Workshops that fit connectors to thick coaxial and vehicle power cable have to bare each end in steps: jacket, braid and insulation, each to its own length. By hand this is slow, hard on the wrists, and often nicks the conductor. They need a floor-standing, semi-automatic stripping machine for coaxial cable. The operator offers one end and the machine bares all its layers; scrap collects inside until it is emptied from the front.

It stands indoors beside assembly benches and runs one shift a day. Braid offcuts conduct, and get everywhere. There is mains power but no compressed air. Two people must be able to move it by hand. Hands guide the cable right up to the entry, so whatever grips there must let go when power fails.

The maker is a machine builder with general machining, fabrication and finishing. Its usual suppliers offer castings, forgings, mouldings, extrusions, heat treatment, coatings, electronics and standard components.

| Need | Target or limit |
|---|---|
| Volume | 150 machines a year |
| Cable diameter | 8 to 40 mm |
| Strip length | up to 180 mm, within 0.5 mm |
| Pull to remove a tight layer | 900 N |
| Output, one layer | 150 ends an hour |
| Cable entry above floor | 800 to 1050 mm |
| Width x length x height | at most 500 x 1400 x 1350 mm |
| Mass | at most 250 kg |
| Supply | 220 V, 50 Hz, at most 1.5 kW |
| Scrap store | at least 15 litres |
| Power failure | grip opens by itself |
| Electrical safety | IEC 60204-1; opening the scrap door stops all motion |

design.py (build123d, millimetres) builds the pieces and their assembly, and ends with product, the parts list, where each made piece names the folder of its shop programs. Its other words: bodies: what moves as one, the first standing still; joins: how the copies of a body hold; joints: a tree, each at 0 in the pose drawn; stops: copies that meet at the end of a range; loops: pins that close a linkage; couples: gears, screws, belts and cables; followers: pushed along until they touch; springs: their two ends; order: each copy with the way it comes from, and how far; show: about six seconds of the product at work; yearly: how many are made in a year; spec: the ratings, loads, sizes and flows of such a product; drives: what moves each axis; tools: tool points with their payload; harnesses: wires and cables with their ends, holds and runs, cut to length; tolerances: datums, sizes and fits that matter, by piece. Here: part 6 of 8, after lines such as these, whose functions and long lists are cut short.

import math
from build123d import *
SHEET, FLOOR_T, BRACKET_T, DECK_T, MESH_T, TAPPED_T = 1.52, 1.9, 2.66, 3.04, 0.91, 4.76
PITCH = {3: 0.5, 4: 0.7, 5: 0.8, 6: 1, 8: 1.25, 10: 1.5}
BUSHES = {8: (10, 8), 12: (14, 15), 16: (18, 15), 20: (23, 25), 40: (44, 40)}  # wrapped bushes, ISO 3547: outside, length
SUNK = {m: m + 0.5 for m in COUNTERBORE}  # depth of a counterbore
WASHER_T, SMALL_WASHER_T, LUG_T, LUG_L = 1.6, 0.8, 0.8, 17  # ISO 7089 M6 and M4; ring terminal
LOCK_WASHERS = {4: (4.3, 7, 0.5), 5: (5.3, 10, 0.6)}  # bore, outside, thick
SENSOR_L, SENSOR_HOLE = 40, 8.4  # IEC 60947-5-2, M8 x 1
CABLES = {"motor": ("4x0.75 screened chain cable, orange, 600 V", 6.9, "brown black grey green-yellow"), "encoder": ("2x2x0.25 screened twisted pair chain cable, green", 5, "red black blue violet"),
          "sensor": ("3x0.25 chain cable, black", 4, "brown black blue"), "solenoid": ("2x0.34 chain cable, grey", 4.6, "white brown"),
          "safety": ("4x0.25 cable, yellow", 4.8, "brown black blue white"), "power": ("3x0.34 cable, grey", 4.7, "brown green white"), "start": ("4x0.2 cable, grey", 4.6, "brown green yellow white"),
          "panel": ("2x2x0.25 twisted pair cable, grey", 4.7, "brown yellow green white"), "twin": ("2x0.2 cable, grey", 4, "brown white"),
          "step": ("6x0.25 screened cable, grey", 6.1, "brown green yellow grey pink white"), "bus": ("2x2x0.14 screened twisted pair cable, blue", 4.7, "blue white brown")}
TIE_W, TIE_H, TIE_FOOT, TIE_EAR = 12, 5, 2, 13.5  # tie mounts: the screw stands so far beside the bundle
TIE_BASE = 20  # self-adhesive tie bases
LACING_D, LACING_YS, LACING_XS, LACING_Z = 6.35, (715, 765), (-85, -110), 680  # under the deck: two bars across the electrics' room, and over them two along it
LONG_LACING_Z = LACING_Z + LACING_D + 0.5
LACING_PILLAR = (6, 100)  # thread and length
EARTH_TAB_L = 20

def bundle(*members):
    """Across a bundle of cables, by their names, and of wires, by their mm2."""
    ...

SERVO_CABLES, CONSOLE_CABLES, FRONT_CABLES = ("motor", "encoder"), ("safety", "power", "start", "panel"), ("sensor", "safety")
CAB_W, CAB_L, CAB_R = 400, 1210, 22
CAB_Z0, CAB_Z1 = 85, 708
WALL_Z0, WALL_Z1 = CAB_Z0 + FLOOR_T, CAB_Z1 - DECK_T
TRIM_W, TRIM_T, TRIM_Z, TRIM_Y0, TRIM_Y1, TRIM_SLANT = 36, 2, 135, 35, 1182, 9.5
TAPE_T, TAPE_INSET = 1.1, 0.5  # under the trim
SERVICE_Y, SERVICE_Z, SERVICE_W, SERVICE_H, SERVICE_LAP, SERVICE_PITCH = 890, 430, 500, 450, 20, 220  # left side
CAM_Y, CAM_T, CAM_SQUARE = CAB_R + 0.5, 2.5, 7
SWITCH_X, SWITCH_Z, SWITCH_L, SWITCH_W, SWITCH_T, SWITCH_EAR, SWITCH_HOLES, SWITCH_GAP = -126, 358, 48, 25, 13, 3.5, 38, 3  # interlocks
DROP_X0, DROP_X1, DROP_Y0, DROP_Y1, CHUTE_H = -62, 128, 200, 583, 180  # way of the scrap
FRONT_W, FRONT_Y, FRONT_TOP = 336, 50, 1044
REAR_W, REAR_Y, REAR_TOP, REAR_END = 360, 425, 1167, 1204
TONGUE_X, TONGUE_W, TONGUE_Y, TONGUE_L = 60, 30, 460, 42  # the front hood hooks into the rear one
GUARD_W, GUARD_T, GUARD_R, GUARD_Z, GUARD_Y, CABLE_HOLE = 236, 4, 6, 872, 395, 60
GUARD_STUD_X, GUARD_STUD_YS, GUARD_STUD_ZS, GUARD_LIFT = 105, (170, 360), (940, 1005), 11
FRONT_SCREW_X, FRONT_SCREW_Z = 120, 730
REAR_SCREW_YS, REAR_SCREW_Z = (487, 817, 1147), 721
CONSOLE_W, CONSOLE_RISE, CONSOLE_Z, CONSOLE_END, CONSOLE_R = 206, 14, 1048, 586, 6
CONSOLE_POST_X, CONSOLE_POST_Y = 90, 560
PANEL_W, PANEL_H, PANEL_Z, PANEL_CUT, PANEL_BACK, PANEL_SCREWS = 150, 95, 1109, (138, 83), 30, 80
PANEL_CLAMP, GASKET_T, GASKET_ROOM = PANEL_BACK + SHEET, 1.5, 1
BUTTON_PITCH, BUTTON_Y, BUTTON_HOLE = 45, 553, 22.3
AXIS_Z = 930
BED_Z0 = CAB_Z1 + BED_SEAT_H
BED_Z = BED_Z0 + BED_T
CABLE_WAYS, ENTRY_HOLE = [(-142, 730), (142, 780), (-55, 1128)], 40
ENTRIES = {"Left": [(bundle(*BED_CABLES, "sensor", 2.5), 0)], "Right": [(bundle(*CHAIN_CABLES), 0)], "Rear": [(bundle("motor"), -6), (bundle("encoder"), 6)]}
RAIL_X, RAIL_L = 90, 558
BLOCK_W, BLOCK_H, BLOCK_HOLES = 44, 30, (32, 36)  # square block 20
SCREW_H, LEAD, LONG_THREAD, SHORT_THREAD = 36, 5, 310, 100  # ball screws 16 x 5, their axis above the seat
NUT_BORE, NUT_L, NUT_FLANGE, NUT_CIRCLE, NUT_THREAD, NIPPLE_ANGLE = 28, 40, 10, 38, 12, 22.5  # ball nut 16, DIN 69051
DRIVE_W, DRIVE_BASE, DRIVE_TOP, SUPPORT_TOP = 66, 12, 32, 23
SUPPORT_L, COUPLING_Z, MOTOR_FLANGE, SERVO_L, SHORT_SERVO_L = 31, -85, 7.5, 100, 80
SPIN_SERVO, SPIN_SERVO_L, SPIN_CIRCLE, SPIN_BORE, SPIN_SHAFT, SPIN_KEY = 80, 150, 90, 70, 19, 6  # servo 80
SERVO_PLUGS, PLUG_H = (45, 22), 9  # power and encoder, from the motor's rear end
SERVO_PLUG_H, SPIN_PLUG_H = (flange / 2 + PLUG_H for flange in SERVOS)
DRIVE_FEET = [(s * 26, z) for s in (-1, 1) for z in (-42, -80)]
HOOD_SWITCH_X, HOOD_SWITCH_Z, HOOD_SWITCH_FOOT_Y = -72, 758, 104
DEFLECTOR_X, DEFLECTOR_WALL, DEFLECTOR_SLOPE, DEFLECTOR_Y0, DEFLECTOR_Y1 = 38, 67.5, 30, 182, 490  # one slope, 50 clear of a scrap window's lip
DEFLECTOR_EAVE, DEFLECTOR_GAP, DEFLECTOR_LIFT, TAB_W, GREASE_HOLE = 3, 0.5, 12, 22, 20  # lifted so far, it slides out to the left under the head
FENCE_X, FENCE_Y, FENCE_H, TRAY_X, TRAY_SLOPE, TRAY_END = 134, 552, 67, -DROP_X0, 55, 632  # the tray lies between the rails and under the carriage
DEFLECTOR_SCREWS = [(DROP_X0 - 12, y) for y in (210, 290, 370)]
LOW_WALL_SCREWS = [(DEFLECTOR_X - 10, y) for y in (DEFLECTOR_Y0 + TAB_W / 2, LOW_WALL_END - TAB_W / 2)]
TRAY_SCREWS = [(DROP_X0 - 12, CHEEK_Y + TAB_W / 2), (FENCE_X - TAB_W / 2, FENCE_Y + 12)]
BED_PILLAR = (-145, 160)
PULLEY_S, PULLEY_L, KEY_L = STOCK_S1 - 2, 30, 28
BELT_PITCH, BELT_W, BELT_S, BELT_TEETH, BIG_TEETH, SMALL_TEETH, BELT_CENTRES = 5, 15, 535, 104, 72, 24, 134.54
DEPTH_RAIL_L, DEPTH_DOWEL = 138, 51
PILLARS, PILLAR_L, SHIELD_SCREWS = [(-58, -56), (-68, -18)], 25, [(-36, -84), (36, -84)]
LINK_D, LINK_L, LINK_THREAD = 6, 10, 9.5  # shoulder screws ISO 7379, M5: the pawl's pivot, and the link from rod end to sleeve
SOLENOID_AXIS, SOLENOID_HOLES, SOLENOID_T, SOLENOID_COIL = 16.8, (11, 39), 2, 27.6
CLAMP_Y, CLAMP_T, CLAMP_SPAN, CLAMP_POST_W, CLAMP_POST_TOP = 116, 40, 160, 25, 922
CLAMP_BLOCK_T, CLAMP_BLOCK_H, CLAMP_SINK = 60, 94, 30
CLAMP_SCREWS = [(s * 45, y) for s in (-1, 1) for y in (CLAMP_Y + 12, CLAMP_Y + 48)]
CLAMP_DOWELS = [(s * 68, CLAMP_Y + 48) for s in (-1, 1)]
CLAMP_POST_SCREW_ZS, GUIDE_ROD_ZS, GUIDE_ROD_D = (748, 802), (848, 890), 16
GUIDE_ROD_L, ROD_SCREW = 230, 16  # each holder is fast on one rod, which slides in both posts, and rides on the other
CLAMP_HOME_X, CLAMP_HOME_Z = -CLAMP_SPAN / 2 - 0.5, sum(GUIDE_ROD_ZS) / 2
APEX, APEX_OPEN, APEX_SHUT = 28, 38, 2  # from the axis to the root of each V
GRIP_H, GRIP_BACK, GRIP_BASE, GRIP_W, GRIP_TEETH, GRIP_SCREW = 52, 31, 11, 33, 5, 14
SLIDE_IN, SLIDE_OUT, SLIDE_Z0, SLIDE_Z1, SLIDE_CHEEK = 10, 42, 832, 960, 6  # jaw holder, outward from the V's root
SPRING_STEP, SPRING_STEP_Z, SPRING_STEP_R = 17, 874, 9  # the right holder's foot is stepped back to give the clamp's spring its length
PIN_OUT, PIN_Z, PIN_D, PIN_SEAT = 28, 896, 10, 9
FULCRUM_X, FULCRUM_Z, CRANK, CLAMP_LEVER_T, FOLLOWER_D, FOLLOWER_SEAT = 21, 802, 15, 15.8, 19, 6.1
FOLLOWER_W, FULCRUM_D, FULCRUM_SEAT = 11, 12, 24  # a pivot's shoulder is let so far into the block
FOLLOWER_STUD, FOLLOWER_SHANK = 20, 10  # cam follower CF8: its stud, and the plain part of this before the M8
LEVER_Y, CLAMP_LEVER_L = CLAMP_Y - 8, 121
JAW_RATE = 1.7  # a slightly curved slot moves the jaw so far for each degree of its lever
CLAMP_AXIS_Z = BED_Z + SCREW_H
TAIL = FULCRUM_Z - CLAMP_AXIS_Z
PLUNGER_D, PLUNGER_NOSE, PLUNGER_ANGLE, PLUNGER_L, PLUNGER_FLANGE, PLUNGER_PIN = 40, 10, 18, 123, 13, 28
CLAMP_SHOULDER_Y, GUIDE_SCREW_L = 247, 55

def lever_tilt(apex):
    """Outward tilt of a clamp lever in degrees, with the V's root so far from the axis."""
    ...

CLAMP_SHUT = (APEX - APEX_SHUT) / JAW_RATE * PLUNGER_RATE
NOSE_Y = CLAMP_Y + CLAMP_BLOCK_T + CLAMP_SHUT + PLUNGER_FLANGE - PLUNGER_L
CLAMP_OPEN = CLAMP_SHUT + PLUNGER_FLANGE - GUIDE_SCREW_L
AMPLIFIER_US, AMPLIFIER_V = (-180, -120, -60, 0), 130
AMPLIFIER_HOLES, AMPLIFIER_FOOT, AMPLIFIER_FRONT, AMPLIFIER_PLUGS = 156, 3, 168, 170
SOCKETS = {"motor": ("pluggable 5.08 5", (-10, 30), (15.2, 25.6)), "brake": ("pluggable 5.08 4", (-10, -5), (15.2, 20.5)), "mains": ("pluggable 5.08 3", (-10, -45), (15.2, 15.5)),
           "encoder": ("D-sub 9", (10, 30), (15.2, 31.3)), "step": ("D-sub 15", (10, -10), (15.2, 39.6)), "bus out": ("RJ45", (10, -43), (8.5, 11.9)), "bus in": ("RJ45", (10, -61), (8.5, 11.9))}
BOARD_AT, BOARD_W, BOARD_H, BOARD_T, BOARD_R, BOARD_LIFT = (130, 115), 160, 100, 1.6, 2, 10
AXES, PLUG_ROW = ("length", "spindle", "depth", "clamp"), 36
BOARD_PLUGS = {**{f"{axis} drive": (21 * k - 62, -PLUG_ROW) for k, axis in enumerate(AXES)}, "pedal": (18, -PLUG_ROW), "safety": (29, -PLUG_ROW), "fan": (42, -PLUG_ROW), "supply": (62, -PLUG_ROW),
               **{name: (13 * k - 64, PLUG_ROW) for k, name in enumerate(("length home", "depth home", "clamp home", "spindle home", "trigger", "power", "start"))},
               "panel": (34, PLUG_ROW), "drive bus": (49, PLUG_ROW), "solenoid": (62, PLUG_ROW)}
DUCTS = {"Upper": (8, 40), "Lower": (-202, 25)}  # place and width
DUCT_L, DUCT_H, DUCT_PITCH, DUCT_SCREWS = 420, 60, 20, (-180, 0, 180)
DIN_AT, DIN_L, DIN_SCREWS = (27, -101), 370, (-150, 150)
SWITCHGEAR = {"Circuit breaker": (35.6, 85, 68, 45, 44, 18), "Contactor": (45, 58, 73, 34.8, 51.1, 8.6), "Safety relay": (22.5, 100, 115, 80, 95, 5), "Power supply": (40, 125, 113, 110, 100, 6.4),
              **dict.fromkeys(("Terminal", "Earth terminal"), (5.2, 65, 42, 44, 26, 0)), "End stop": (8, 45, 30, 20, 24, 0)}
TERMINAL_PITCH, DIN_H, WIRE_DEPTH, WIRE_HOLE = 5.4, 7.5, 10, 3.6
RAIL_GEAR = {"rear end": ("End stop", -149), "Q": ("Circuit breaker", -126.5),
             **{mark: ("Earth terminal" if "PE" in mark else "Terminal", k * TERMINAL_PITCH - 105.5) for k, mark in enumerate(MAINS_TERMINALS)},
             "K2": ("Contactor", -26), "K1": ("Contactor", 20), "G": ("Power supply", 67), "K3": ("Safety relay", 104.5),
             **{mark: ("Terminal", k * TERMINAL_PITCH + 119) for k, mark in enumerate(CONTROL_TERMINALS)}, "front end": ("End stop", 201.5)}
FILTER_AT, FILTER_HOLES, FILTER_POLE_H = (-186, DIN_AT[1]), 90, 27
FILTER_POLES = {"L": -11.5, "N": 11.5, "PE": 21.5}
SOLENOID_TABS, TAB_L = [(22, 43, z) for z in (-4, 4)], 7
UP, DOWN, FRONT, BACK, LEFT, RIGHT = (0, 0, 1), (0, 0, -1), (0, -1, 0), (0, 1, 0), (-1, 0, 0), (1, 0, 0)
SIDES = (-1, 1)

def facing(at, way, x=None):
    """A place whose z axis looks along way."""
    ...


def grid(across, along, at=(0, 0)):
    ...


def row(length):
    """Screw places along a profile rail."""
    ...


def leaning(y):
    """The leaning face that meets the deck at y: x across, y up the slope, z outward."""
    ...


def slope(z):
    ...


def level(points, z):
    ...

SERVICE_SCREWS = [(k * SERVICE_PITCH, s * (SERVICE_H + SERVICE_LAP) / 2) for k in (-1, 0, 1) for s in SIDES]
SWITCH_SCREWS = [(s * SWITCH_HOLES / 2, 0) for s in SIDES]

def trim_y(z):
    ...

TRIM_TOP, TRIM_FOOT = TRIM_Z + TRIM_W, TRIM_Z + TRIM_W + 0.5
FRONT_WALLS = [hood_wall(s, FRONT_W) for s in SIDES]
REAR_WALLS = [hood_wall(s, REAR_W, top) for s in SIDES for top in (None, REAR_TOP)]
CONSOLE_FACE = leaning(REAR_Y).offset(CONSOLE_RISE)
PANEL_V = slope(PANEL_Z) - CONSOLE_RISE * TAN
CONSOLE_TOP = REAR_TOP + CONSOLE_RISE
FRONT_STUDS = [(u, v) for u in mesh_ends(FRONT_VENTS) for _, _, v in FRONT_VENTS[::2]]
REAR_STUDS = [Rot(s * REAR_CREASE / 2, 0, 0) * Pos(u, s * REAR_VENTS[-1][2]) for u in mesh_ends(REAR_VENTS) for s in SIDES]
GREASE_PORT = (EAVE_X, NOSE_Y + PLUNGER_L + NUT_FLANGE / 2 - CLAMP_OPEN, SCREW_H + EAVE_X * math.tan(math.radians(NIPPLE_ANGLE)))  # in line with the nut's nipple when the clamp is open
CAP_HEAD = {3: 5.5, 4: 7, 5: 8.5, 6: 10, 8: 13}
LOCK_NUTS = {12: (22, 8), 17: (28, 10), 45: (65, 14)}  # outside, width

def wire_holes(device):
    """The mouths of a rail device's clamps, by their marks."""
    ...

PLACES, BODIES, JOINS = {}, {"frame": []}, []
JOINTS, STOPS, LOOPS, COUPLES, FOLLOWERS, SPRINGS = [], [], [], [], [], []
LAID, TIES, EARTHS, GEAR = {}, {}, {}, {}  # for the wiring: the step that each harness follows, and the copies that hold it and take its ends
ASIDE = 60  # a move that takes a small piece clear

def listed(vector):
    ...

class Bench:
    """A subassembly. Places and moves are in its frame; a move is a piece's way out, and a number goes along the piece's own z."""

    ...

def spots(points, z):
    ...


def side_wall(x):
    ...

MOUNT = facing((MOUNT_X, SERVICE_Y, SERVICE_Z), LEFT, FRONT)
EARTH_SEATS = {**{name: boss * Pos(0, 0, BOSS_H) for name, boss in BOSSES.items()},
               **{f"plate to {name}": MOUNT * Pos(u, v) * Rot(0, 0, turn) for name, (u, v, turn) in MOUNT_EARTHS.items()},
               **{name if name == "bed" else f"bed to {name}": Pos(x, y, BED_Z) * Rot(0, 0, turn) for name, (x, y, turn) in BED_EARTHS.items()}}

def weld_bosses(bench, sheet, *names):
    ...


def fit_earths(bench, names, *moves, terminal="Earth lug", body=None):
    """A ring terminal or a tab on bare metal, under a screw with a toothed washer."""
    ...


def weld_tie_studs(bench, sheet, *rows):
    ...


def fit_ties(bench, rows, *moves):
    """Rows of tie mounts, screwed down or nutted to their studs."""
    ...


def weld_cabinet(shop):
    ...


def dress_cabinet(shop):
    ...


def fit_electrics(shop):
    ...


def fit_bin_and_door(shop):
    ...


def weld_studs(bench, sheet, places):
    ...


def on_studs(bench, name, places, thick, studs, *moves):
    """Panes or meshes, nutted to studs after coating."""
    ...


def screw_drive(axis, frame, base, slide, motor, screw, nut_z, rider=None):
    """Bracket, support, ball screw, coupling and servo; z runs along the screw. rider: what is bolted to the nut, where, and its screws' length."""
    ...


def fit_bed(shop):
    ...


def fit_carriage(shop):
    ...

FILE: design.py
def fit_clamp_drive(shop):
    base = Bench("clamp block")
    stand = base.put("Clamp block", Pos(0, CLAMP_Y, BED_Z))
    base.put("Bush 40", facing((0, CLAMP_Y + CLAMP_BLOCK_T - BUSHES[PLUNGER_D][1], CLAMP_AXIS_Z), BACK), ASIDE, join=("press", stand))
    nut_z = CLAMP_SHOULDER_Y - NOSE_Y - PLUNGER_L
    drive = screw_drive("clamp", facing((0, CLAMP_SHOULDER_Y, CLAMP_AXIS_Z), FRONT), "frame", "clamp cone", "Servo 400 W", "Short", nut_z, ("Clamp cone", facing((0, 0, PLUNGER_L), DOWN), 16))
    base.take(drive, (0, 150, 0))
    guide = base.put("Guide screw", facing((0, CLAMP_Y + CLAMP_BLOCK_T, CLAMP_AXIS_Z + PLUNGER_PIN), BACK), 11.5, (0, 0, ASIDE))
    shop.put("Dowel 8x30", spots(CLAMP_DOWELS, BED_Z0), ASIDE, join=("press", "Bed-1"))
    shop.take(base, (0, 0, 120))
    shop.screws("Cap screw M8x80", level(CLAMP_SCREWS, BED_Z + CLAMP_BLOCK_H - CLAMP_SINK), UP)
    shop.screws("Cap screw M6x25", [(x, CLAMP_SHOULDER_Y - z, BED_Z + DRIVE_BASE) for x, z in DRIVE_FEET], UP)
    side = Bench("deflector wall", Pos(0, 0, BED_Z))
    wall = side.put("Deflector wall", Pos())
    side.put("Blind grommet", facing(GREASE_PORT, RIGHT), 20, join=("snap", wall))
    shop.take(side, (20, 0, 0), (0, 0, 120))
    slide = Bench("scrap tray", Pos(0, 0, BED_Z))
    cheek = slide.put("Tray cheek", Pos())
    tray = slide.put("Scrap tray", Pos(0, DROP_Y1 + 1, 0) * Rot(TRAY_SLOPE, 0, 0), (ASIDE, 0, 0), join=("weld", cheek))
    slide.put("Scrap fence", Pos(), (ASIDE, 0, 0), join=("weld", tray))
    shop.take(slide, (0, 0, 120))
    shop.screws("Button screw M4x10", level(LOW_WALL_SCREWS + TRAY_SCREWS, BED_Z + SHEET), UP)
    shop.joint("clamp", "slide", "frame", "clamp cone", (0, CLAMP_Y + 40, CLAMP_AXIS_Z), FRONT, (CLAMP_OPEN, CLAMP_SHUT), [("Clamp cone-1", end) for end in (guide, stand)])
    return drive.motor


def fit_clamp(shop):
    above, right, mid = (0, 0, 300), (260, 0, 0), CLAMP_Y + CLAMP_T / 2
    bush, seats = BUSHES[GUIDE_ROD_D][1], {-1: SLIDE_IN, 1: SLIDE_IN + SPRING_STEP}

    def fit_post(s, hand):
        side = Bench(f"{hand} clamp post", Pos(s * CLAMP_SPAN / 2, mid, BED_Z) * Rot(0, 0, 90 - 90 * s))
        post = side.put("Clamp post", Pos())
        side.put("Bush 16", [facing((bush + 1, 0, z - BED_Z), LEFT) for z in GUIDE_ROD_ZS], 30, join=("press", post))
        shop.take(side, right if s > 0 else above)
        shop.screws("Cap screw M8x30", [(s * (CLAMP_SPAN / 2 + CLAMP_POST_W - SUNK[8]), mid, z) for z in CLAMP_POST_SCREW_ZS], (s, 0, 0))

    def fit_jaw(s, hand):
        body, (fast, riding) = f"{hand.lower()} jaw", (z - AXIS_Z for z in GUIDE_ROD_ZS[::-s])
        jaw = Bench(body, Pos(s * APEX, CLAMP_Y, AXIS_Z), body)
        holder = jaw.put(f"{hand} jaw holder", Pos())
        jaw.put("Bush 16", facing((s * (seats[s] + bush), CLAMP_T / 2, riding), (-s, 0, 0)), 30, join=("press", holder))
        jaw.put("Guide rod", facing((-s * (GUIDE_ROD_L + APEX_OPEN + APEX_SHUT) / 2, CLAMP_T / 2, fast), (s, 0, 0)), GUIDE_ROD_L)
        jaw.screws("Set screw M5x10", [(s * ROD_SCREW, (CLAMP_T - GUIDE_ROD_D) / 2 - 10, fast)], FRONT)
        jaw.put("Jaw pin", facing((s * PIN_OUT, PIN_SEAT, PIN_Z - AXIS_Z), FRONT), 30, join=("press", holder))
        jaw.screws("Set screw M4x6", [(s * (PIN_OUT + PIN_D / 2 + 6), PIN_SEAT / 2, PIN_Z - AXIS_Z)], (s, 0, 0))
        jaw.put("Clamp jaw", Pos(0, SLIDE_CHEEK + GRIP_W / 2) * Rot(0, 0, 90 - 90 * s), (0, ASIDE, 0))
        jaw.screws("Cap screw M5x12", [(s * (SLIDE_OUT - SUNK[5]), SLIDE_CHEEK + GRIP_W / 2, z * GRIP_SCREW) for z in SIDES], (s, 0, 0))
        shop.take(jaw, right)
        jaw.joint(body, "slide", "frame", body, (s * PIN_OUT, CLAMP_T / 2, GUIDE_ROD_ZS[1] - AXIS_Z), (-s, 0, 0), (APEX - APEX_OPEN, APEX - APEX_SHUT))

    fit_post(-1, "left")
    fit_jaw(-1, "Left")
    ends = [(s * (APEX + seats[s]), mid, GUIDE_ROD_ZS[0]) for s in SIDES]
    shop.spring(shop.put("Clamp spring", facing(ends[0], RIGHT), right), "left jaw", ends[0], "right jaw", ends[1])
    fit_jaw(1, "Right")
    fit_post(1, "right")
    face = facing((CLAMP_HOME_X, mid, CLAMP_HOME_Z), RIGHT)
    shop.put("Sensor", face, -130)
    shop.put("Sensor nut M8", face * facing((0, 0, -CLAMP_SPAN / 2 - CLAMP_POST_W - CLAMP_HOME_X), DOWN), 100)
    for s, hand in zip(SIDES, ("left", "right")):
        body, pivot = f"{hand} clamp lever", (s * FULCRUM_X, LEVER_Y, FULCRUM_Z)
        arm = Bench(body, Pos(pivot) * Rot(0, 0, 90 - 90 * s) * Rot(0, lever_tilt(APEX), 0), body)
        lever = arm.put("Clamp lever", Pos())
        arm.put("Bush 12", facing((0, -BUSHES[FULCRUM_D][1] / 2, 0), BACK), 30, join=("press", lever))
        follower = arm.put("Cam follower", facing((0, 0, FOLLOWER_SEAT - TAIL), DOWN), 30)
        shop.take(arm, (0, -30, 0), above)
        shop.put("Lever pivot", facing((s * FULCRUM_X, CLAMP_Y + FULCRUM_SEAT, FULCRUM_Z), FRONT), 140)  # with threadlocker, as is the cam follower
        shop.joint(body, "hinge", "frame", body, pivot, (0, -s, 0), (-7, 16))  # the cone's stops leave a degree of this unused at each end
        FOLLOWERS.append({"joint": body, "between": [follower, "Clamp cone-1"], "toward": -1})
        COUPLES.append({"follows": f"{hand} jaw", "drive": body, "ratio": JAW_RATE, "between": [lever.replace("Clamp lever", "Jaw pin"), lever]})


def fit_deflector(shop):
    roof = Bench("deflector", Pos(0, 0, BED_Z))
    deflector = roof.put("Scrap deflector", Pos())
    roof.put("Deflector end", facing((0, DEFLECTOR_Y1, 0), FRONT), -200, join=("weld", deflector))
    shop.take(roof, (0, 0, DEFLECTOR_LIFT), (-CAB_W / 2 - ASIDE, 0, 0))
    shop.screws("Button screw M4x10", level(DEFLECTOR_SCREWS, BED_Z + SHEET), UP)


def fit_cables(shop):
    """Their plugs go down through the open ways; then the glands are closed round them and pushed home."""
    TIES["bed pillar"] = shop.put("Lacing pillar", spots([BED_PILLAR], BED_Z), ASIDE)
    fit_earths(shop, ["plate to bed"], CAB_W)
    fit_earths(shop, ["bed"], 30, (-ASIDE, 0, 0))
    shop.lay("Bed", "Carriage", "Length motor")
    for way, place in zip(ENTRIES, spots(CABLE_WAYS, WALL_Z1)):
        shop.put(f"{way} cable entry", place, 30, join=("snap", "Deck-1"))
    for which, (v, _) in DUCTS.items():
        shop.put(f"{which} duct cover", MOUNT * Pos(0, v, DUCT_H), CAB_W, join=("snap", f"{which} duct-1"))
    fit_earths(shop, ["bed to rear hood", "bed to front hood"])
    shop.lay("Hood straps")


BUTTONS = ("Power button", "Stop button", "Start button")


def fit_hoods(shop):
    desk, lean = Bench("console"), leaning(REAR_Y).location
    console = desk.put("Console", Pos())
    for x, out in ((-CONSOLE_W / 2, -20), (CONSOLE_W / 2 - SHEET, 20)):
        desk.put("Console cheek", side_wall(x), out, join=("weld", console))
    posts = [place for s in SIDES for place in (Pos(s * CONSOLE_POST_X, CONSOLE_POST_Y, REAR_TOP), lean * Pos(s * CONSOLE_POST_X, PANEL_V))]
    desk.put("Console post", posts, -140, join=("weld", console))

    hood = Bench("rear hood")
    shell = hood.put("Rear hood", Pos())
    hood.put("Rear hood face", lean, 100, join=("weld", shell))
    hood.put("Rear hood back", facing((0, REAR_END, CAB_Z1), FRONT), -20, join=("weld", shell))
    weld_bosses(hood, shell, "rear hood")
    weld_tie_studs(hood, shell, "hood")
    creases = [facing(wall.origin + (low + high) * (SHEET / (1 + low.dot(high))), low + high, BACK) for (wall, low), (_, high) in zip(REAR_WALLS[::2], REAR_WALLS[1::2])]
    on_studs(hood, "Rear mesh", creases, MESH_T, weld_studs(hood, shell, [crease * stud for crease in creases for stud in REAR_STUDS]), 20)
    fit_earths(hood, ["rear hood"], terminal="Earth tab")
    fit_ties(hood, ["hood"])
    hood.take(desk, (0, -ASIDE, ASIDE))
    hood.put("Cap screw M4x10", [post * facing((0, 0, -SHEET), DOWN) for post in posts], 20)
    panel = CONSOLE_FACE.location * Pos(0, PANEL_V)
    case, *bonded = hood.unit([(name, panel) for name in ("Touch panel", "Touch screen", "Panel gasket")], 100)
    JOINS.extend([case, part, "glue"] for part in bonded)  # by its maker
    hood.put("Panel clamp", panel, -20, (0, 0, -450))
    TIES["panel clamp"] = hood.put("Tie mount", [panel * facing((-PANEL_SCREWS / 2, TIE_EAR, -PANEL_CLAMP), DOWN, FRONT)], 20)
    for s, screw, under in zip(SIDES, ("Cap screw M4x10", "Cap screw M4x8"), (TIE_FOOT, 0)):
        hood.put(screw, panel * facing((s * PANEL_SCREWS / 2, 0, -PANEL_CLAMP - under), DOWN), 20)
    for k, name in enumerate(BUTTONS, -1):
        seat, body = Pos(k * BUTTON_PITCH, BUTTON_Y, CONSOLE_TOP), name.lower()
        hood.unit([(name, seat), (f"{name} cap", seat, body)], ASIDE)
        hood.put("Ring nut M22", seat * facing((0, 0, -SHEET), DOWN), 480)
        hood.joint(body, "slide", "frame", body, seat.position, DOWN, (0, 2))
    hood.lay("Console")
    shop.take(hood, (0, 0, 330))
    for s in SIDES:
        shop.screws("Button screw M5x10", [(s * REAR_W / 2, y, REAR_SCREW_Z) for y in REAR_SCREW_YS], (s, 0, 0))

    hood, lean = Bench("front hood"), leaning(FRONT_Y)
    shell = hood.put("Front hood", Pos())
    face = hood.put("Front hood face", lean.location, 100, join=("weld", shell))
    hood.put("Hood tongue", [Pos(s * TONGUE_X, TONGUE_Y, FRONT_TOP - SHEET) for s in SIDES], (0, ASIDE, 0), join=("weld", shell))
    weld_bosses(hood, shell, "front hood")
    studs = (weld_studs(hood, face, [lean.location * facing((s * GUARD_STUD_X, slope(z), -SHEET), DOWN) for s in SIDES for z in GUARD_STUD_ZS])
             + weld_studs(hood, shell, [facing((s * GUARD_STUD_X, y, FRONT_TOP - SHEET), DOWN) for s in SIDES for y in GUARD_STUD_YS]))
    mesh_studs = weld_studs(hood, shell, [facing(wall.from_local_coords(at) + inward * SHEET, inward) for wall, inward in FRONT_WALLS for at in FRONT_STUDS])
    magnet = lean.location * facing((HOOD_SWITCH_X, slope(HOOD_SWITCH_Z), -SHEET), DOWN)
    magnet_studs = weld_studs(hood, face, [magnet * place for place in spots(SWITCH_SCREWS, 0)])
    for k, (wall, inward) in enumerate(FRONT_WALLS):
        place = wall.location * Pos(0, 0, SHEET if inward.dot(wall.z_dir) > 0 else -SHEET - MESH_T)
        on_studs(hood, "Front mesh", [place], MESH_T, mesh_studs[4 * k:4 * k + 4], inward * 20)
    on_studs(hood, "Guard", [Pos()], GUARD_T, studs, lean.y_dir * -GUARD_LIFT, lean.z_dir * -420)
    on_studs(hood, "Coded magnet", [magnet], SWITCH_EAR, magnet_studs, ASIDE)
    fit_earths(hood, ["front hood"], terminal="Earth tab")
    shop.take(hood, (0, -2 * CONSOLE_RISE, 0), (0, 0, 500))
    shop.put("Button screw M5x10", [lean.location * Pos(s * FRONT_SCREW_X, slope(FRONT_SCREW_Z)) for s in SIDES], 20)

    cover = facing((-CAB_W / 2, SERVICE_Y, SERVICE_Z), LEFT)
    lid = Bench("service cover")
    weld_bosses(lid, lid.put("Service cover", cover), "cover")
    fit_earths(lid, ["cover"], terminal="Earth tab")
    fit_earths(shop, ["cabinet"], 70, (-100, 0, 0))
    shop.lay("Cover strap")
    shop.take(lid, (-ASIDE, 0, 0))
    shop.put("Button screw M5x10", [cover * place for place in spots(SERVICE_SCREWS, SHEET)], 20)


SHOP = Bench("machine")
weld_cabinet(SHOP)
dress_cabinet(SHOP)
fit_electrics(SHOP)
fit_bin_and_door(SHOP)
LENGTH_MOTOR = fit_bed(SHOP)
CLAMP_MOTOR = fit_clamp_drive(SHOP)
SPINDLE_MOTOR, DEPTH_MOTOR, STOP_SOLENOID = fit_carriage(SHOP)
fit_clamp(SHOP)
fit_deflector(SHOP)
fit_cables(SHOP)
fit_hoods(SHOP)


# ---------------------------------------------------------------- what is made, and what is bought
PAINT, BLUE, CHARCOAL, BLACK, ALLOY, STEEL = "#e4e6e8 paint", "#1b4a73 paint", "#26282b paint", "blackened steel", "aluminium", "steel"
MADE = [
    ("steel DC01", PAINT, "Floor, Deck, Front panel, Rear panel, Right panel, Left panel, Service cover, Partition, Chute half, Door lintel, Hood tongue, Door, "
                          "Front hood, Front hood face, Rear hood, Rear hood face, Rear hood back"),
    ("mild steel S235", PAINT, "Frame post, Frame rail, Cross member, Bin runner, Plate bar, Bed pad, Castor pad, Door keeper, Switch tab, Hinge block, Door stay, Door stiffener, Hood lug, Earth boss"),
    ("steel DC01", BLUE, "Console, Console cheek"),
    ("mild steel S235", BLUE, "Console post"),
    ("steel DC01", CHARCOAL, "Front mesh, Rear mesh, Scrap bin, Bin end"),
    ("mild steel S235", CHARCOAL, "Bin grip"),
    ("steel DC01", "zinc steel", "Panel clamp, Sensor bracket, Solenoid bracket, Bearing cover, Belt shield, Belt guard"),
    ("mild steel S235", "zinc steel", "Mounting plate, Switch bracket, Chain carrier"),
    ("stainless steel 304", "stainless steel", "Scrap deflector, Deflector end, Deflector wall, Tray cheek, Scrap tray, Scrap fence, Stop rod"),
    ("acrylic", "#12304c plastic", "Upright trim, Long trim"),
    ("acrylic", "#2a2d2e plastic", "Door pane"),
    ("PC", "#50565a clear", "Guard"),
    ("mild steel S235", BLACK, "Bed"),
    ("aluminium 6061-T6", ALLOY, "Drive bracket, Support spacer, Buffer block, Carriage plate, Riser, Nut housing, Headstock, Motor bracket, Yoke, Yoke foot, Stop post, "
                                 "Stop disc, Head body, Head flange, Spring cap"),
    ("steel C45", BLACK, "Clamp block, Clamp post, Right jaw holder, Left jaw holder, Rod end, Stop pawl"),
    ("alloy steel 42CrMo4", BLACK, "Face cover, Guide disc, Back plate, Blade lever, Jaw lever, Clamp lever"),
    ("alloy steel 42CrMo4", STEEL, "Spindle, Bearing spacer, Thrust tube, Eccentric, Blade holder"),
    ("case-hardening steel 16MnCr5", STEEL, "Clamp cone, Blade cone, Centring wedge, Skid"),
    ("tool steel O1", STEEL, "Centring jaw"),
    ("tool steel P20", "#b59a74 steel", "Clamp jaw"),  # titanium nitride
    ("tungsten carbide", STEEL, "Blade"),
    ("bronze CuSn12", "bronze", "Lever spacer, Draw sleeve"),
    ("brass C360", "brass", "Hood seat"),
    ("FR4", "green plastic", "Control board"),
    ("mild steel S235", PAINT, "Lacing bar, Long lacing bar"),
]
PIECES = {name: {"folder": name.lower().replace(" ", "_"), "material": material, "finish": finish} for material, finish, names in MADE for name in names.split(", ")}


def thread(male, d, start, end, pitch=None):
    start, end = (p if isinstance(p, tuple) else (0, 0, p) for p in (start, end))
    return {"male": male, "d": d, "pitch": pitch or PITCH[d], "from": listed(start), "to": listed(end)}


def buy(sold_as, *parts):
    """A bought unit; each part is a name, its grams, its finish and its threads."""
    for name, grams, finish, *threads in parts:
        material = next((m for m in ("rubber", "foam", "plastic", "aluminium", "brass", "glass", "porcelain") if m in finish), STEEL)
        PIECES[name] = {"bought": sold_as, "grams": round(grams, 1), "finish": finish, "material": material, **({"threads": threads} if threads else {})}


STANDARDS = {"Cap screw": "ISO4762", "Button screw": "ISO7380", "Countersunk screw": "ISO10642", "Set screw": "ISO4026",
             "Nut": "ISO4032", "Washer": "ISO7089", "Nylon washer": "NYLON", "Clinch nut": "CLINCH", "Dowel": "ISO2338"}
PIECES |= {name: {"bought": f"{STANDARDS[kind]} {size}", **({"finish": "stainless steel"} if kind == "Button screw" else {})}
           for name in PLACES for kind, _, size in [name.rpartition(" ")] if kind in STANDARDS and name not in PIECES}
PIECES |= {name: {"bought": sold_as} for name, sold_as in {
    "Drive pin": "ISO2338 8x70", "Roller": "BEARING 625", "Roller inner ring": "BEARING 625",
    "Thrust bearing outer ring": "BEARING 6203", "Thrust bearing inner ring": "BEARING 6203"}.items()}
DARK, GREY = "black plastic", "#b9bcc0 plastic"
BLOCK_THREADS = [thread(False, 5, (x, y, BLOCK_H), (x, y, BLOCK_H - 6)) for x, y in grid(*BLOCK_HOLES)]

buy("AC servo motor 60 flange, 0.4 kW, 3000 rpm, with encoder and two M12 receptacles", ("Servo 400 W", 1195, "black aluminium"), ("Servo 400 W shaft", 105, STEEL))
buy("AC servo motor 80 flange, 0.75 kW, 3000 rpm, high inertia, with encoder and two M12 receptacles, keyed shaft",  # its rotor has 2.9 kg cm2, a sixteenth of the head's 410 through the belt
    ("Spindle servo", 3190, "black aluminium"), ("Spindle servo shaft", 210, STEEL))
buy("AC servo motor 60 flange, 0.2 kW, 3000 rpm, with encoder and two M12 receptacles", ("Servo 200 W", 795, "black aluminium"), ("Servo 200 W shaft", 105, STEEL))
for size, length in (("Long", LONG_THREAD), ("Short", SHORT_THREAD)):
    buy(f"ball screw and nut 16 x 5, thread {length} long, 13.5 kN", (f"{size} ball screw", 45 + 1.45 * length, STEEL, thread(True, 16, 0, length, LEAD), thread(True, 12, -40, -28, 1)),
        (f"{size} ball nut", 220, STEEL, thread(False, 16, -NUT_FLANGE, NUT_L, LEAD)))
for axis, length in (("Length", RAIL_L), ("Depth", DEPTH_RAIL_L)):
    buy(f"profile rail and carriage 20, standard, {length} long, 17.8 kN", (f"{axis} rail", 2.21 * length, STEEL), (f"{axis} rail block", 300, STEEL, *BLOCK_THREADS))
buy("ball screw support FK12, fixed end, two 7001 bearings", ("Fixed support", 130, BLACK), ("Fixed support sleeve", 25, STEEL))
buy("screw support block BF12, floating end, 6000 bearing", ("Floating support", 258, BLACK), ("Floating support bearing", 20, STEEL))
buy("bellows coupling 10 N m, 40 x 44, clamp hubs 14 and 10", ("Coupling", 94, ALLOY))
buy("angular contact bearing 7009, 45 x 75 x 16, 15 deg, sealed", ("Spindle bearing inner ring", 100, STEEL), ("Spindle bearing outer ring", 145, STEEL))
for m, grams, pitch in ((12, 15, 1), (17, 28, 1), (45, 179, 1.5)):
    buy(f"precision lock nut M{m} x {pitch}, {LOCK_NUTS[m][0]} x {LOCK_NUTS[m][1]}, radial screws", (f"Lock nut M{m}", grams, BLACK, thread(False, m, 0, LOCK_NUTS[m][1], pitch)))
buy("timing pulley HTD 5M, 72 teeth, 15 mm belt, bore 45, keyed", ("Spindle pulley", 470, ALLOY))
buy("timing pulley HTD 5M, 24 teeth, 15 mm belt, bore 19, keyed", ("Motor pulley", 50, ALLOY, thread(False, 4, (0, SPIN_SHAFT / 2, -14), (0, 16, -14))))
buy(f"timing belt HTD 5M, 15 wide, {BELT_TEETH * BELT_PITCH} long", ("Timing belt", 27, "black rubber"))
buy(f"parallel key DIN 6885 A 14 x 9 x {KEY_L}", ("Spindle key", 19, STEEL))
buy("shaft circlip DIN 471 20 x 1.2, groove 19 x 1.3", ("Circlip", 1.3, BLACK))
buy("shim ring DIN 988 5 x 8 x 1", ("Shim ring 5", 0.2, STEEL))
for bore, (outside, length) in BUSHES.items():
    buy(f"wrapped composite bush {bore} x {outside} x {length}", (f"Bush {bore}", 0.0057 * (outside**2 - bore**2) * length, "bronze"))
buy("hardened dowel pin 10 m6 x 24, steel, ISO 8734", ("Jaw pin", 14.6, STEEL))
buy(f"hardened linear shaft 16 h6 x {GUIDE_ROD_L}", ("Guide rod", 363, "chrome"))
buy("cam follower CF8 with hexagon socket, roller 19 x 11, stud 8 x 20 with M8 x 10", ("Cam follower", 29, STEEL, thread(True, 8, -FOLLOWER_STUD, -FOLLOWER_SHANK)))
for name, length, grams in (("Lever pivot", 40, 63), ("Door stop", 16, 42)):
    buy(f"shoulder screw 12 x {length}, M10, ISO 7379, 12.9", (name, grams, BLACK, thread(True, 10, -16, 0)))
buy("shoulder screw 8 x 55, M6, ISO 7379, 12.9", ("Guide screw", 29, BLACK, thread(True, 6, -11, 0)))
buy("shoulder screw 6 x 6, M5, 12.9", ("Door pivot", 4.5, BLACK, thread(True, 5, -8, 0)))
buy(f"shoulder screw {LINK_D} x {LINK_L}, M5, ISO 7379, 12.9", ("Shoulder screw", 6, BLACK, thread(True, 5, -LINK_THREAD, 0)))
buy("compression spring, wire 0.6, outside 5, free length 35, 21 coils", ("Lever spring", 0.7, STEEL))
buy("compression spring, wire 2.8, outside 28, free length 92, 10 coils, ends ground, valve quality, shot-peened and preset", ("Wedge spring", 37, STEEL))  # 147 N as fitted; the balanced jaws need 80 to 135 at 1000 rpm
buy("compression spring, wire 2.25, outside 30, free length 200, 16 coils, ends ground, valve quality, shot-peened and preset", ("Clamp spring", 44, STEEL))  # 139 N shut, 93 N on a cable of 40, 76 N fully open: it turns the dead drive back, which drags with some 55
buy("compression spring, wire 0.5, outside 9.5, free length 19, 7 coils", ("Stop spring", 0.3, STEEL))  # 2.2 to 1.5 N: keeps the rod forward while the pawl is lifted
buy("compression spring, wire 0.7, outside 15, free length 40, 7 coils", ("Return spring", 1, STEEL))  # 3.3 to 5.3 N
buy("rubber buffer 20 x 20, stud M6 x 10", ("Buffer", 14, "black rubber", thread(True, 6, -10, 0)))
buy("slotted spring pin ISO 8752 4 x 16", ("Spring pin", 1, BLACK))
buy("pull solenoid 24 V, 20 W, frame 50 x 36 x 31, stroke 12, tabs 4.8, ordered without spring and push pin", ("Solenoid plunger", 47, STEEL),
    ("Solenoid", 207, "zinc steel", *[thread(False, 4, (0, y, -SOLENOID_AXIS), (0, y, SOLENOID_T - SOLENOID_AXIS)) for y in SOLENOID_HOLES]))
buy("inductive sensor M8, flush, 1.5 mm, PNP 24 V, with 2 m of PUR lead", ("Sensor", 12, "chrome", thread(True, 8, 5 - SENSOR_L, 0, 1)))
buy("coded magnetic safety switch, two reed contacts, 24 V, shut within 5 mm, with 3 m of lead", ("Safety switch", 30, "red plastic"))
buy("coded actuator magnet, 48 x 25 x 13", ("Coded magnet", 22, "red plastic"))
buy("thin nut M8 x 1", ("Sensor nut M8", 3, "chrome", thread(False, 8, 0, 4, 1)))
buy("drag chain 18 x 25 inside, R 75, travel 220, with tie comb", ("Drag chain", 230, DARK))
buy("moving end bracket for drag chain 18 x 25, with tie comb", ("Drag chain end", 36, "zinc steel"))
for strip, length in (("Upright", CAB_Z1 - TRIM_FOOT), ("Long", TRIM_Y1 - trim_y(TRIM_TOP))):
    buy(f"double-sided acrylic foam tape 35 x {TAPE_T}, cut to the {strip.lower()} trim", (f"{strip} foam tape", 0.028 * length, "black foam"))
buy("levelling castor, wheel 50, plate 73, 250 kg", ("Castor plate", 260, BLACK), ("Castor body", 340, "#d9d6cb paint"), ("Castor wheel", 55, DARK))
buy("flush cam latch with key, snap-in, cut-out 46 x 30", ("Latch body", 85, "chrome"), ("Latch key", 25, BLACK, thread(False, 5, 0.3 - CAM_Y - CAM_T, 12 - CAM_Y - CAM_T)))
buy("straight latch cam, 58 long, square 7", ("Latch cam", 23, "zinc steel"))
buy("weld stud ISO 13918 PT M4 x 10", ("Weld stud M4", 1, STEEL, thread(True, 4, 0.8, 10)))
buy("flange nut M4", ("Flange nut M4", 1.2, "zinc steel", thread(False, 4, 0, 4.5)))
buy("hexagon standoff M3 x 10, male and female", ("Standoff", 2.3, "brass", thread(True, 3, -6, 0), thread(False, 3, 3, 10)))
buy(f"hexagon standoff M4 x {PILLAR_L}, male and female", ("Guard pillar", 8.5, "brass", thread(True, 4, -6, 0), thread(False, 4, PILLAR_L - 9, PILLAR_L)))
buy("steel hexagon standoff M{} x {}, male and female".format(*LACING_PILLAR), ("Lacing pillar", 66, "zinc steel", thread(True, 6, -6, 0), thread(False, 6, LACING_PILLAR[1] - 13, LACING_PILLAR[1])))
for way, bores in ENTRIES.items():
    buy(f"split rubber cable gland, snap-in, for hole {ENTRY_HOLE}, sheet 3, insert for {' and '.join(str(d) for d, _ in bores)}", (f"{way} cable entry", 14, "black rubber"))
buy(f"blind rubber grommet for hole {GREASE_HOLE}, sheet 1.5", ("Blind grommet", 1.5, "black rubber"))
buy("rubber grommet for hole 10, sheet 1.5, for a cable of 4.8", ("Partition grommet", 0.8, "black rubber"))
buy("nylon cable tie mount for ties to 4.8 wide, hole for M4", ("Tie mount", 0.8, DARK))
buy(f"self-adhesive nylon cable tie base {TIE_BASE} x {TIE_BASE}, acrylic foam, for ties to 4.8 wide", ("Tie base", 1, DARK))
buy("touch panel 5 inch, cut-out 138 x 83, 24 V 5 W", ("Touch screen", 40, "#a9c4e6 plastic"), ("Panel gasket", 0.5, "black foam"),
    ("Touch panel", 320, "#7d838c plastic", *[thread(False, 4, (s * PANEL_SCREWS / 2, 0, -PANEL_BACK), (s * PANEL_SCREWS / 2, 0, 8 - PANEL_BACK)) for s in SIDES]))
for name, kind, colour in zip(BUTTONS, ("latching, raised, 1 NO 3 A, lit 24 V", "emergency stop, latching, 2 NC", "momentary, flush, 1 NO, lit 24 V"), ("#2fbf8f", "#a8281e", "#2f9f6f")):
    buy(f"push button switch 22 mm, {kind}", (name, 30, "chrome", thread(True, 22, -14, 0, 1)), (f"{name} cap", 4, f"{colour} plastic"))
buy("lockable rotary isolator switch, 2-pole 20 A, 22 mm", ("Isolator", 45, "yellow plastic", thread(True, 22, -14, 0, 1)), ("Isolator knob", 12, "red plastic"),
    ("Isolator block", 70, GREY))
buy("panel nut M22 x 1", ("Ring nut M22", 5, "chrome", thread(False, 22, 0, 3, 1)))
buy("circular connector GX16, 2 pins, panel socket", ("Pedal socket", 10, "chrome", thread(True, 16, 0, 11.5, 1)))
buy("panel nut M16 x 1", ("Socket nut M16", 3, "chrome", thread(False, 16, 0, 3, 1)))
buy("mains inlet IEC 60320 C14 with fuse, 250 V 10 A, tabs 4.8", ("Mains inlet", 22, DARK))
buy("cabinet filter fan, cut-out 124, 55 m3/h, 24 V 4 W, tabs 2.8", ("Fan", 160, DARK), ("Fan grille", 150, GREY))
buy("cabinet outlet grille with filter mat, cut-out 124", ("Outlet grille", 150, GREY))
buy("servo drive 0.4 kW, 230 V, 2.8 A, 40 x 168 x 170, Modbus", ("Servo drive", 1000, "#3a3d42 plastic"))
buy("servo drive 0.75 kW, 230 V, 5.1 A, 50 x 168 x 170, Modbus, with dynamic brake", ("Spindle drive", 1300, "#3a3d42 plastic"))
buy("braking resistor 50 ohm, 100 W, aluminium case 165 x 40 x 20, with thermal cut-out contact", ("Braking resistor", 120, ALLOY), ("Resistor core", 130, "white porcelain"))
buy("mains filter module 250 V 10 A, insulated housing, screw terminals", ("Mains filter", 190, GREY), ("Filter terminal", 14, "brass"))
buy("crimp ring terminal for earth wire 2.5 mm2, hole 5.3", ("Earth lug", 1.4, "brass"))
buy("socket head screw M5 x 10 with captive toothed washer", ("Earth screw M5x10", 3.5, "zinc steel", thread(True, 5, LOCK_WASHERS[5][-1] - 10, 0)))
buy("screw-on earth tab 6.3 x 0.8, hole 5.3", ("Earth tab", 1, "brass"))
buy("ribbed lock washer for cap screws, 4.3 x 7 x 0.5", ("Lock washer M4", 0.1, "zinc steel"))
buy("serrated lock washer DIN 6798 A 5.3", ("Lock washer M5", 0.25, "zinc steel"))
buy(f"DIN rail EN 60715 35 x 7.5, {DIN_L} long", ("DIN rail", 127, "zinc steel"))
for which, (_, width) in DUCTS.items():
    buy(f"slotted wiring duct {width} x {DUCT_H}, {DUCT_L} long", (f"{which} duct", 62 + 1.2 * width, GREY))
    buy(f"snap-on cover for wiring duct {width}, {DUCT_L} long", (f"{which} duct cover", 10 + 0.7 * width, GREY))
buy("end stop for DIN rail, 8 wide", ("End stop", 9, GREY))
buy("miniature circuit breaker 2-pole C 10 A", ("Circuit breaker", 127, GREY), ("Breaker pole", 4.3, "brass"))
buy("mini contactor 9 A, 45 wide, mirror contact, coil 24 V DC with suppressor", ("Contactor", 130, GREY))
buy("two-channel safety relay, 22.5 wide, 24 V, monitored reset, two instant and two off-delayed contacts", ("Safety relay", 193, "yellow plastic"))
buy("switching power supply for DIN rail, 230 V to 24 V, 5 A", ("Power supply", 432, GREY))
buy("feed-through terminal for DIN rail, 2.5 mm2, four clamps", ("Terminal", 9, GREY), ("Terminal bar", 5.8, "brass"))
buy("earth terminal for DIN rail, 2.5 mm2, four clamps", ("Earth terminal", 9, "#9dbb2c plastic"), ("Earth bar", 8.3, "brass"))
PIECES["Timing belt"]["flexible"] = True
PIECES["Circlip"]["material"] = PIECES["Spring pin"]["material"] = "spring steel"
PIECES["Castor body"]["material"] = ALLOY
PIECES["Clamp post"]["threads"] = [thread(False, 8, (0, 0, CLAMP_HOME_Z - BED_Z), (CLAMP_POST_W, 0, CLAMP_HOME_Z - BED_Z), 1)]

# ---------------------------------------------------------------- wiring
# Colours to IEC 60204-1. Every wire and cable carries a marker sleeve at each end, and every clamp takes one wire.
HARNESSES = []
LIVE, NEUTRAL, EARTH, BOND = "1.5 mm2 black 600 V", "1.5 mm2 light blue 600 V", "1.5 mm2 green-yellow", "2.5 mm2 green-yellow flex"
PLUS, MINUS, CONTROL, FINE = "1 mm2 blue 600 V", "1 mm2 dark blue 600 V", "0.75 mm2 blue 600 V", "0.34 mm2 blue"
BOARD_REFS = {name: f"J{k}" for k, name in enumerate(("supply", "programmer", "length home", "depth home", "clamp home", "spindle home", "trigger", "power", "start", "pedal", "safety",
                                                      *(f"{axis} drive" for axis in AXES), "fan", "solenoid", "panel", "drive bus"), 1)}
MOTORS = dict(zip(AXES, (LENGTH_MOTOR[0], SPINDLE_MOTOR[0], DEPTH_MOTOR[0], CLAMP_MOTOR[0])))
SENSORS = {name: f"Sensor-{k}" for k, name in enumerate(("length home", "depth home", "spindle home", "trigger", "clamp home"), 1)}
# Every clamp on the mounting plate, as device:mark. Q is the breaker, Z the filter, K1 and K2 the contactors, K3 the safety relay, G the 24 V supply; the rest are terminals.
CLAMPS = {f"{name}:{mark}": Vector(u, DIN_AT[1], DIN_H) + at for name, (device, u) in RAIL_GEAR.items() for mark, at in wire_holes(device).items()}
CLAMPS |= {f"Z:{pole}{side}": Vector(FILTER_AT) + (x, s * (FILTER_HOLES / 2 + 2), FILTER_POLE_H) for pole, x in FILTER_POLES.items() for s, side in zip(SIDES, "12")}
# The console's plug, from pin 1 on.
CONSOLE_NETS = {"safety": "S11 S21 STOP_1 STOP_2", "power": "+24V WAKE_IN GND", "start": "+24V START_IN +24V LAMP_OUT", "panel": "WAKE_IN BUS_B BUS_A GND"}
CONSOLE_PINS = {name: [str(4 * k + pin) for pin in range(1, 5)] for k, name in enumerate(CONSOLE_NETS)}
CONSOLE_AMPS = {"safety": 0.05, "power": 0.8, "start": 0.03, "panel": 0.25}
MARKED = "marker sleeves; each branch is tied so that it lies at its own socket"


def frame_of(copy):
    name, _, number = copy.rpartition("-")
    return Bench(copy, PLACES[name][int(number) - 1])


def on_plate(*points):
    return [(MOUNT * Pos(p)).position for p in points]


class Harness:
    """Wires and cables that are cut, terminated and laid together."""

    def __init__(self, name):
        self.ends, self.holds, self.runs, self.wires, self.cables = {}, {}, [], [], []
        HARNESSES.append({"name": name, "after": LAID[name], **vars(self)})
        self.leads = {}  # for the ends on the mounting plate: their way toward a duct

    def end(self, name, on, by, at, out, row=RIGHT, **words):
        """In the frame of the copy that it is on. at: a socket's mouth, or the places of single terminals by their marks."""
        piece = frame_of(on)
        if isinstance(at, dict):
            words["pins"], at = {mark: piece.point(p) for mark, p in at.items()}, sum(map(Vector, at.values()), Vector()) / len(at)
        self.ends[name] = {"on": on, "by": by, "at": piece.point(at), "out": piece.way(out), "row": piece.way(row), **words}
        return name

    def pins(self, end):
        return list(self.ends[end].get("pins", "123456"))

    def board(self, name):
        ref = BOARD_REFS[name]
        self.ends[ref], self.leads[ref] = {"board": "Control board-1", "ref": ref, "keyed": MARKED}, [Vector(*BOARD_AT, 45) + BOARD_PLUGS[name]]
        return ref

    def drive(self, axis, socket):
        (plug, at, _), name = SOCKETS[socket], f"{axis} drive {socket}"
        u, v, w = Vector(AMPLIFIER_US[AXES.index(axis)], AMPLIFIER_V, AMPLIFIER_PLUGS + (34 if socket == "brake" else 28)) + at
        self.leads[name] = [Vector(u, v, w), Vector(u - 10 if socket == "brake" else u + 10, sum(DUCTS["Upper"]) - 10, w)]
        return self.end(name, GEAR[axis], plug, (*at, AMPLIFIER_PLUGS), UP, FRONT, keyed=MARKED)

    def clamps(self, marks):
        """Ferrules in neighbouring clamps."""
        devices = [mark.split(":")[0] for mark in marks.split()]
        device, mouths = devices[len(devices) // 2], {mark: CLAMPS[mark] for mark in marks.split()}
        origin, half = (Vector(FILTER_AT), FILTER_HOLES / 2) if device == "Z" else (Vector(RAIL_GEAR[device][1], DIN_AT[1], DIN_H), SWITCHGEAR[RAIL_GEAR[device][0]][1] / 2)
        u, v, w = sum(mouths.values(), Vector()) / len(mouths)
        s = 1 if v > DIN_AT[1] else -1
        self.leads[marks] = [Vector(u, DIN_AT[1] + s * (half + 17), w)]
        return self.end(marks, GEAR[device], "ferrule", {mark: at - origin for mark, at in mouths.items()}, (0, s, 0))

    def lug(self, name):
        self.leads[name] = [(MOUNT.inverse() * EARTH_SEATS[name] * Pos(0, -LUG_L - 10, 3)).position]
        return self.end(name, EARTHS[name], "ring M5", (0, -LUG_L, 2.4), FRONT, UP, drawn=EARTHS[name])

    def tab(self, name, **words):
        return self.end(name, EARTHS[name], "spade 6.3", (0, TAB_L - EARTH_TAB_L, LUG_T / 2), FRONT, **words)

    def hold(self, name, at, along, **words):
        self.holds[name] = {**words, "at": listed(at), "along": listed(along)}
        return name

    def tie(self, row, k, *members):
        mount = frame_of(TIES[row][k])
        return self.hold(f"{row} tie {k + 1}", mount.point((0, 0, TIE_H + bundle(*members) / 2)), mount.way(BACK), tie=mount.name)

    def ties(self, row, *members):
        return [self.tie(row, k, *members) for k in range(len(TIES[row]))]

    def lace(self, k, x, *members):
        """A tie round a bundle that runs under a lacing bar."""
        return self.hold(f"bar {k + 1} at {x}", (x, LACING_YS[k], LACING_Z - (LACING_D + bundle(*members)) / 2), RIGHT, tie=f"Lacing bar-{k + 1}")

    def lace_long(self, k, y, *members):
        return self.hold(f"long bar {k + 1} at {y}", (LACING_XS[k], y, LONG_LACING_Z - (LACING_D + bundle(*members)) / 2), BACK, tie=f"Long lacing bar-{k + 1}")

    def pillar(self, name, high, side, *members):
        """A tie round a bundle that runs along a flat of a lacing pillar."""
        post = frame_of(TIES[name][-1])
        return self.hold(f"{name} at {high}", post.point((0, side * (CAP_HEAD[LACING_PILLAR[0]] + bundle(*members)) / 2, high)), post.way(UP), tie=post.name)

    def gland(self, way, k=0):
        copy = f"{way} cable entry-1"
        return self.hold(f"gland {k + 1}", frame_of(copy).point((0, ENTRIES[way][k][1], DECK_T / 2)), UP, by=copy, after=copy)

    def run(self, *stops, **words):
        """Ends and holds in turn, each with the free length and the points to the next. A straight span, which names no length, is all but taut."""
        via = []
        for stop in stops:
            if isinstance(stop, str) and via and isinstance(via[-1], str):
                via.append(round(1.002 * math.dist(self.holds[via[-1]]["at"], self.holds[stop]["at"]), 1))
            via.append(listed(stop) if isinstance(stop, (tuple, Vector)) else stop)
        self.runs.append({"via": via, **words})

    def into_duct(self, end, lane, deep):
        """The duct that lies before an end, and the way through its nearest slot to a lane in it."""
        u, v, _ = self.leads[end][-1]
        which = "Upper" if v > DIN_AT[1] else "Lower"
        (middle, width), slot = DUCTS[which], DUCT_PITCH * max(-10, min(10, round(u / DUCT_PITCH)))
        return f"{which} duct-1", on_plate(*self.leads[end], (slot, middle + math.copysign(width / 2 + 10, v - middle), deep), (slot, middle + lane, deep))

    def dress(self, duct, inside, start, way, end, **words):
        """A run that is bent along its points and cut to them; so much of it lies inside the duct."""
        whole = sum((b - a).length for a, b in zip(way, way[1:]))
        self.run(start, 0, *way, end, dressed=True, **({"in": duct} if inside > 0.55 * whole else {}), **words)

    def ducted(self, start, end, lane, deep, *wires, **words):
        """Wires (net, size, amps) from pin to pin, through a duct."""
        start, end = (name if name in self.ends else self.clamps(name) for name in (start, end))
        (duct, there), (_, back) = self.into_duct(start, lane, deep), self.into_duct(end, lane, deep)
        self.dress(duct, (there[-1] - back[-1]).length, start, there[:-1] + back[-2::-1] if there[-1] == back[-1] else there + back[::-1], end, **words)
        self.connect(start, end, *wires)

    def from_duct(self, end, lane, deep, onward, hold, **words):
        """From an end along a duct, and out of its open end to a hold."""
        duct, way = self.into_duct(end, lane, deep)
        self.dress(duct, 0, end, way + onward, hold, **words)

    def connect(self, start, end, *wires):
        """None leaves a pin of the second end empty."""
        pins = [pin for pin, wire in zip(self.pins(end), wires) if wire]
        self.wires += [[net, f"{start}.{a}", f"{end}.{b}", *rest] for (net, *rest), a, b in zip(filter(None, wires), self.pins(start), pins)]

    def cable(self, name, start, end, nets, amps, pins=(None, None)):
        kind, d, colours = CABLES[name]
        cores = zip(nets.split(), pins[0] or self.pins(start), pins[1] or self.pins(end), colours.split())
        self.cables.append({"kind": kind, "d": d, "from": start, "to": end, "cores": [[*core, 0 if core[0] == "PE" else amps] for core in cores]})

    def servo(self, axis, angled=False):
        """Motor and encoder cable; gives their ends at the drive, and at the motor. The screens lie on the plugs' shells, and on the fifth pole of the drive's motor plug."""
        length, high = {"spindle": (SPIN_SERVO_L, SPIN_PLUG_H), "depth": (SHORT_SERVO_L, SERVO_PLUG_H)}.get(axis, (SERVO_L, SERVO_PLUG_H))
        words = {"exit": frame_of(MOTORS[axis]).way(LEFT), "row": DOWN} if angled else {}
        near = [self.drive(axis, name) for name in SERVO_CABLES]
        far = [self.end(f"{axis} {name}", MOTORS[axis], plug, (0, high, z - length), BACK, **words) for name, plug, z in zip(SERVO_CABLES, ("M12 power", "M12 8"), SERVO_PLUGS)]
        self.cable("motor", near[0], far[0], "{0}_U {0}_V {0}_W PE".format(axis.upper()), 5.1 if axis == "spindle" else 2.8)
        self.cable("encoder", near[1], far[1], "{0}_5V {0}_0V {0}_DATA+ {0}_DATA-".format(axis.upper()), 0.15)
        return near, far

    def sensor(self, name):
        """Its own lead, shortened and crimped into the board's plug."""
        ends = self.board(name), self.end(name, SENSORS[name], "lead", (0, 0, -SENSOR_L), DOWN)
        self.cable("sensor", *ends, f"+24V {name.upper().replace(' ', '_')}_IN GND", 0.02)
        return ends

    def interlock(self, name, on, marks, nets):
        ends = self.clamps(marks), self.end(name, on, "lead", (0, SWITCH_W / 2, SWITCH_T / 2), BACK)
        self.cable("safety", *ends, nets, 0.05)
        return ends


def wire_plate_mains():
    loom = Harness("Plate mains")

    def mains(stage, amps):
        return (f"L_{stage}", LIVE, amps), (f"N_{stage}", NEUTRAL, amps)

    loom.ducted("Q:2 Q:4", "Z:L1 Z:N1", 4, 32, *mains("BREAKER", 6))
    loom.ducted("Z:L2 Z:N2 Z:PE2", "L:a N:a PE:a", -12, 24, *mains("FILTERED", 6), ("PE", EARTH))
    loom.ducted("L:b N:b PE:b", "G:L G:N G:PE", -6, 17, *mains("FILTERED", 0.8), ("PE", EARTH))
    loom.ducted("L:d N:d", "K1:2 K1:4", 5, 40, *mains("FILTERED", 6))
    loom.ducted("K1:1 K1:3", "K2:1 K2:3", -12, 30, *mains("K1", 6))
    loom.ducted("K2:2 K2:4", "L2:d N2:d", -5, 40, *mains("DRIVES", 6))
    loom.ducted("L2:b N2:b PE2:b", "L1:b N1:b PE1:b", 0, 24, *mains("DRIVES", 5), ("PE", EARTH))
    loom.ducted(loom.lug("plate to supply"), "PE:d", 5, 24, ("PE", BOND))
    loom.ducted(loom.lug("plate to drives"), "PE1:d", -5, 31, ("PE", BOND))
    for axis, marks, lane, deep, amps in zip(AXES, ("L1:a N1:a PE1:a", "L1:c N1:c PE1:c", "L2:a N2:a PE2:a", "L2:c N2:c PE2:c"), (0, 0, 0, 10), (24, 40, 24, 40), (2.4, 4.5, 1.2, 2.4)):
        loom.ducted(marks, loom.drive(axis, "mains"), lane, deep, *mains("DRIVES", amps), ("PE", EARTH), cover="braid")
    loom.ducted("R1:c R2:c", loom.drive("spindle", "brake"), 10, 48, ("DC+", LIVE, 1.4), None, None, ("CHOPPER", LIVE, 1.4), cover="braid")
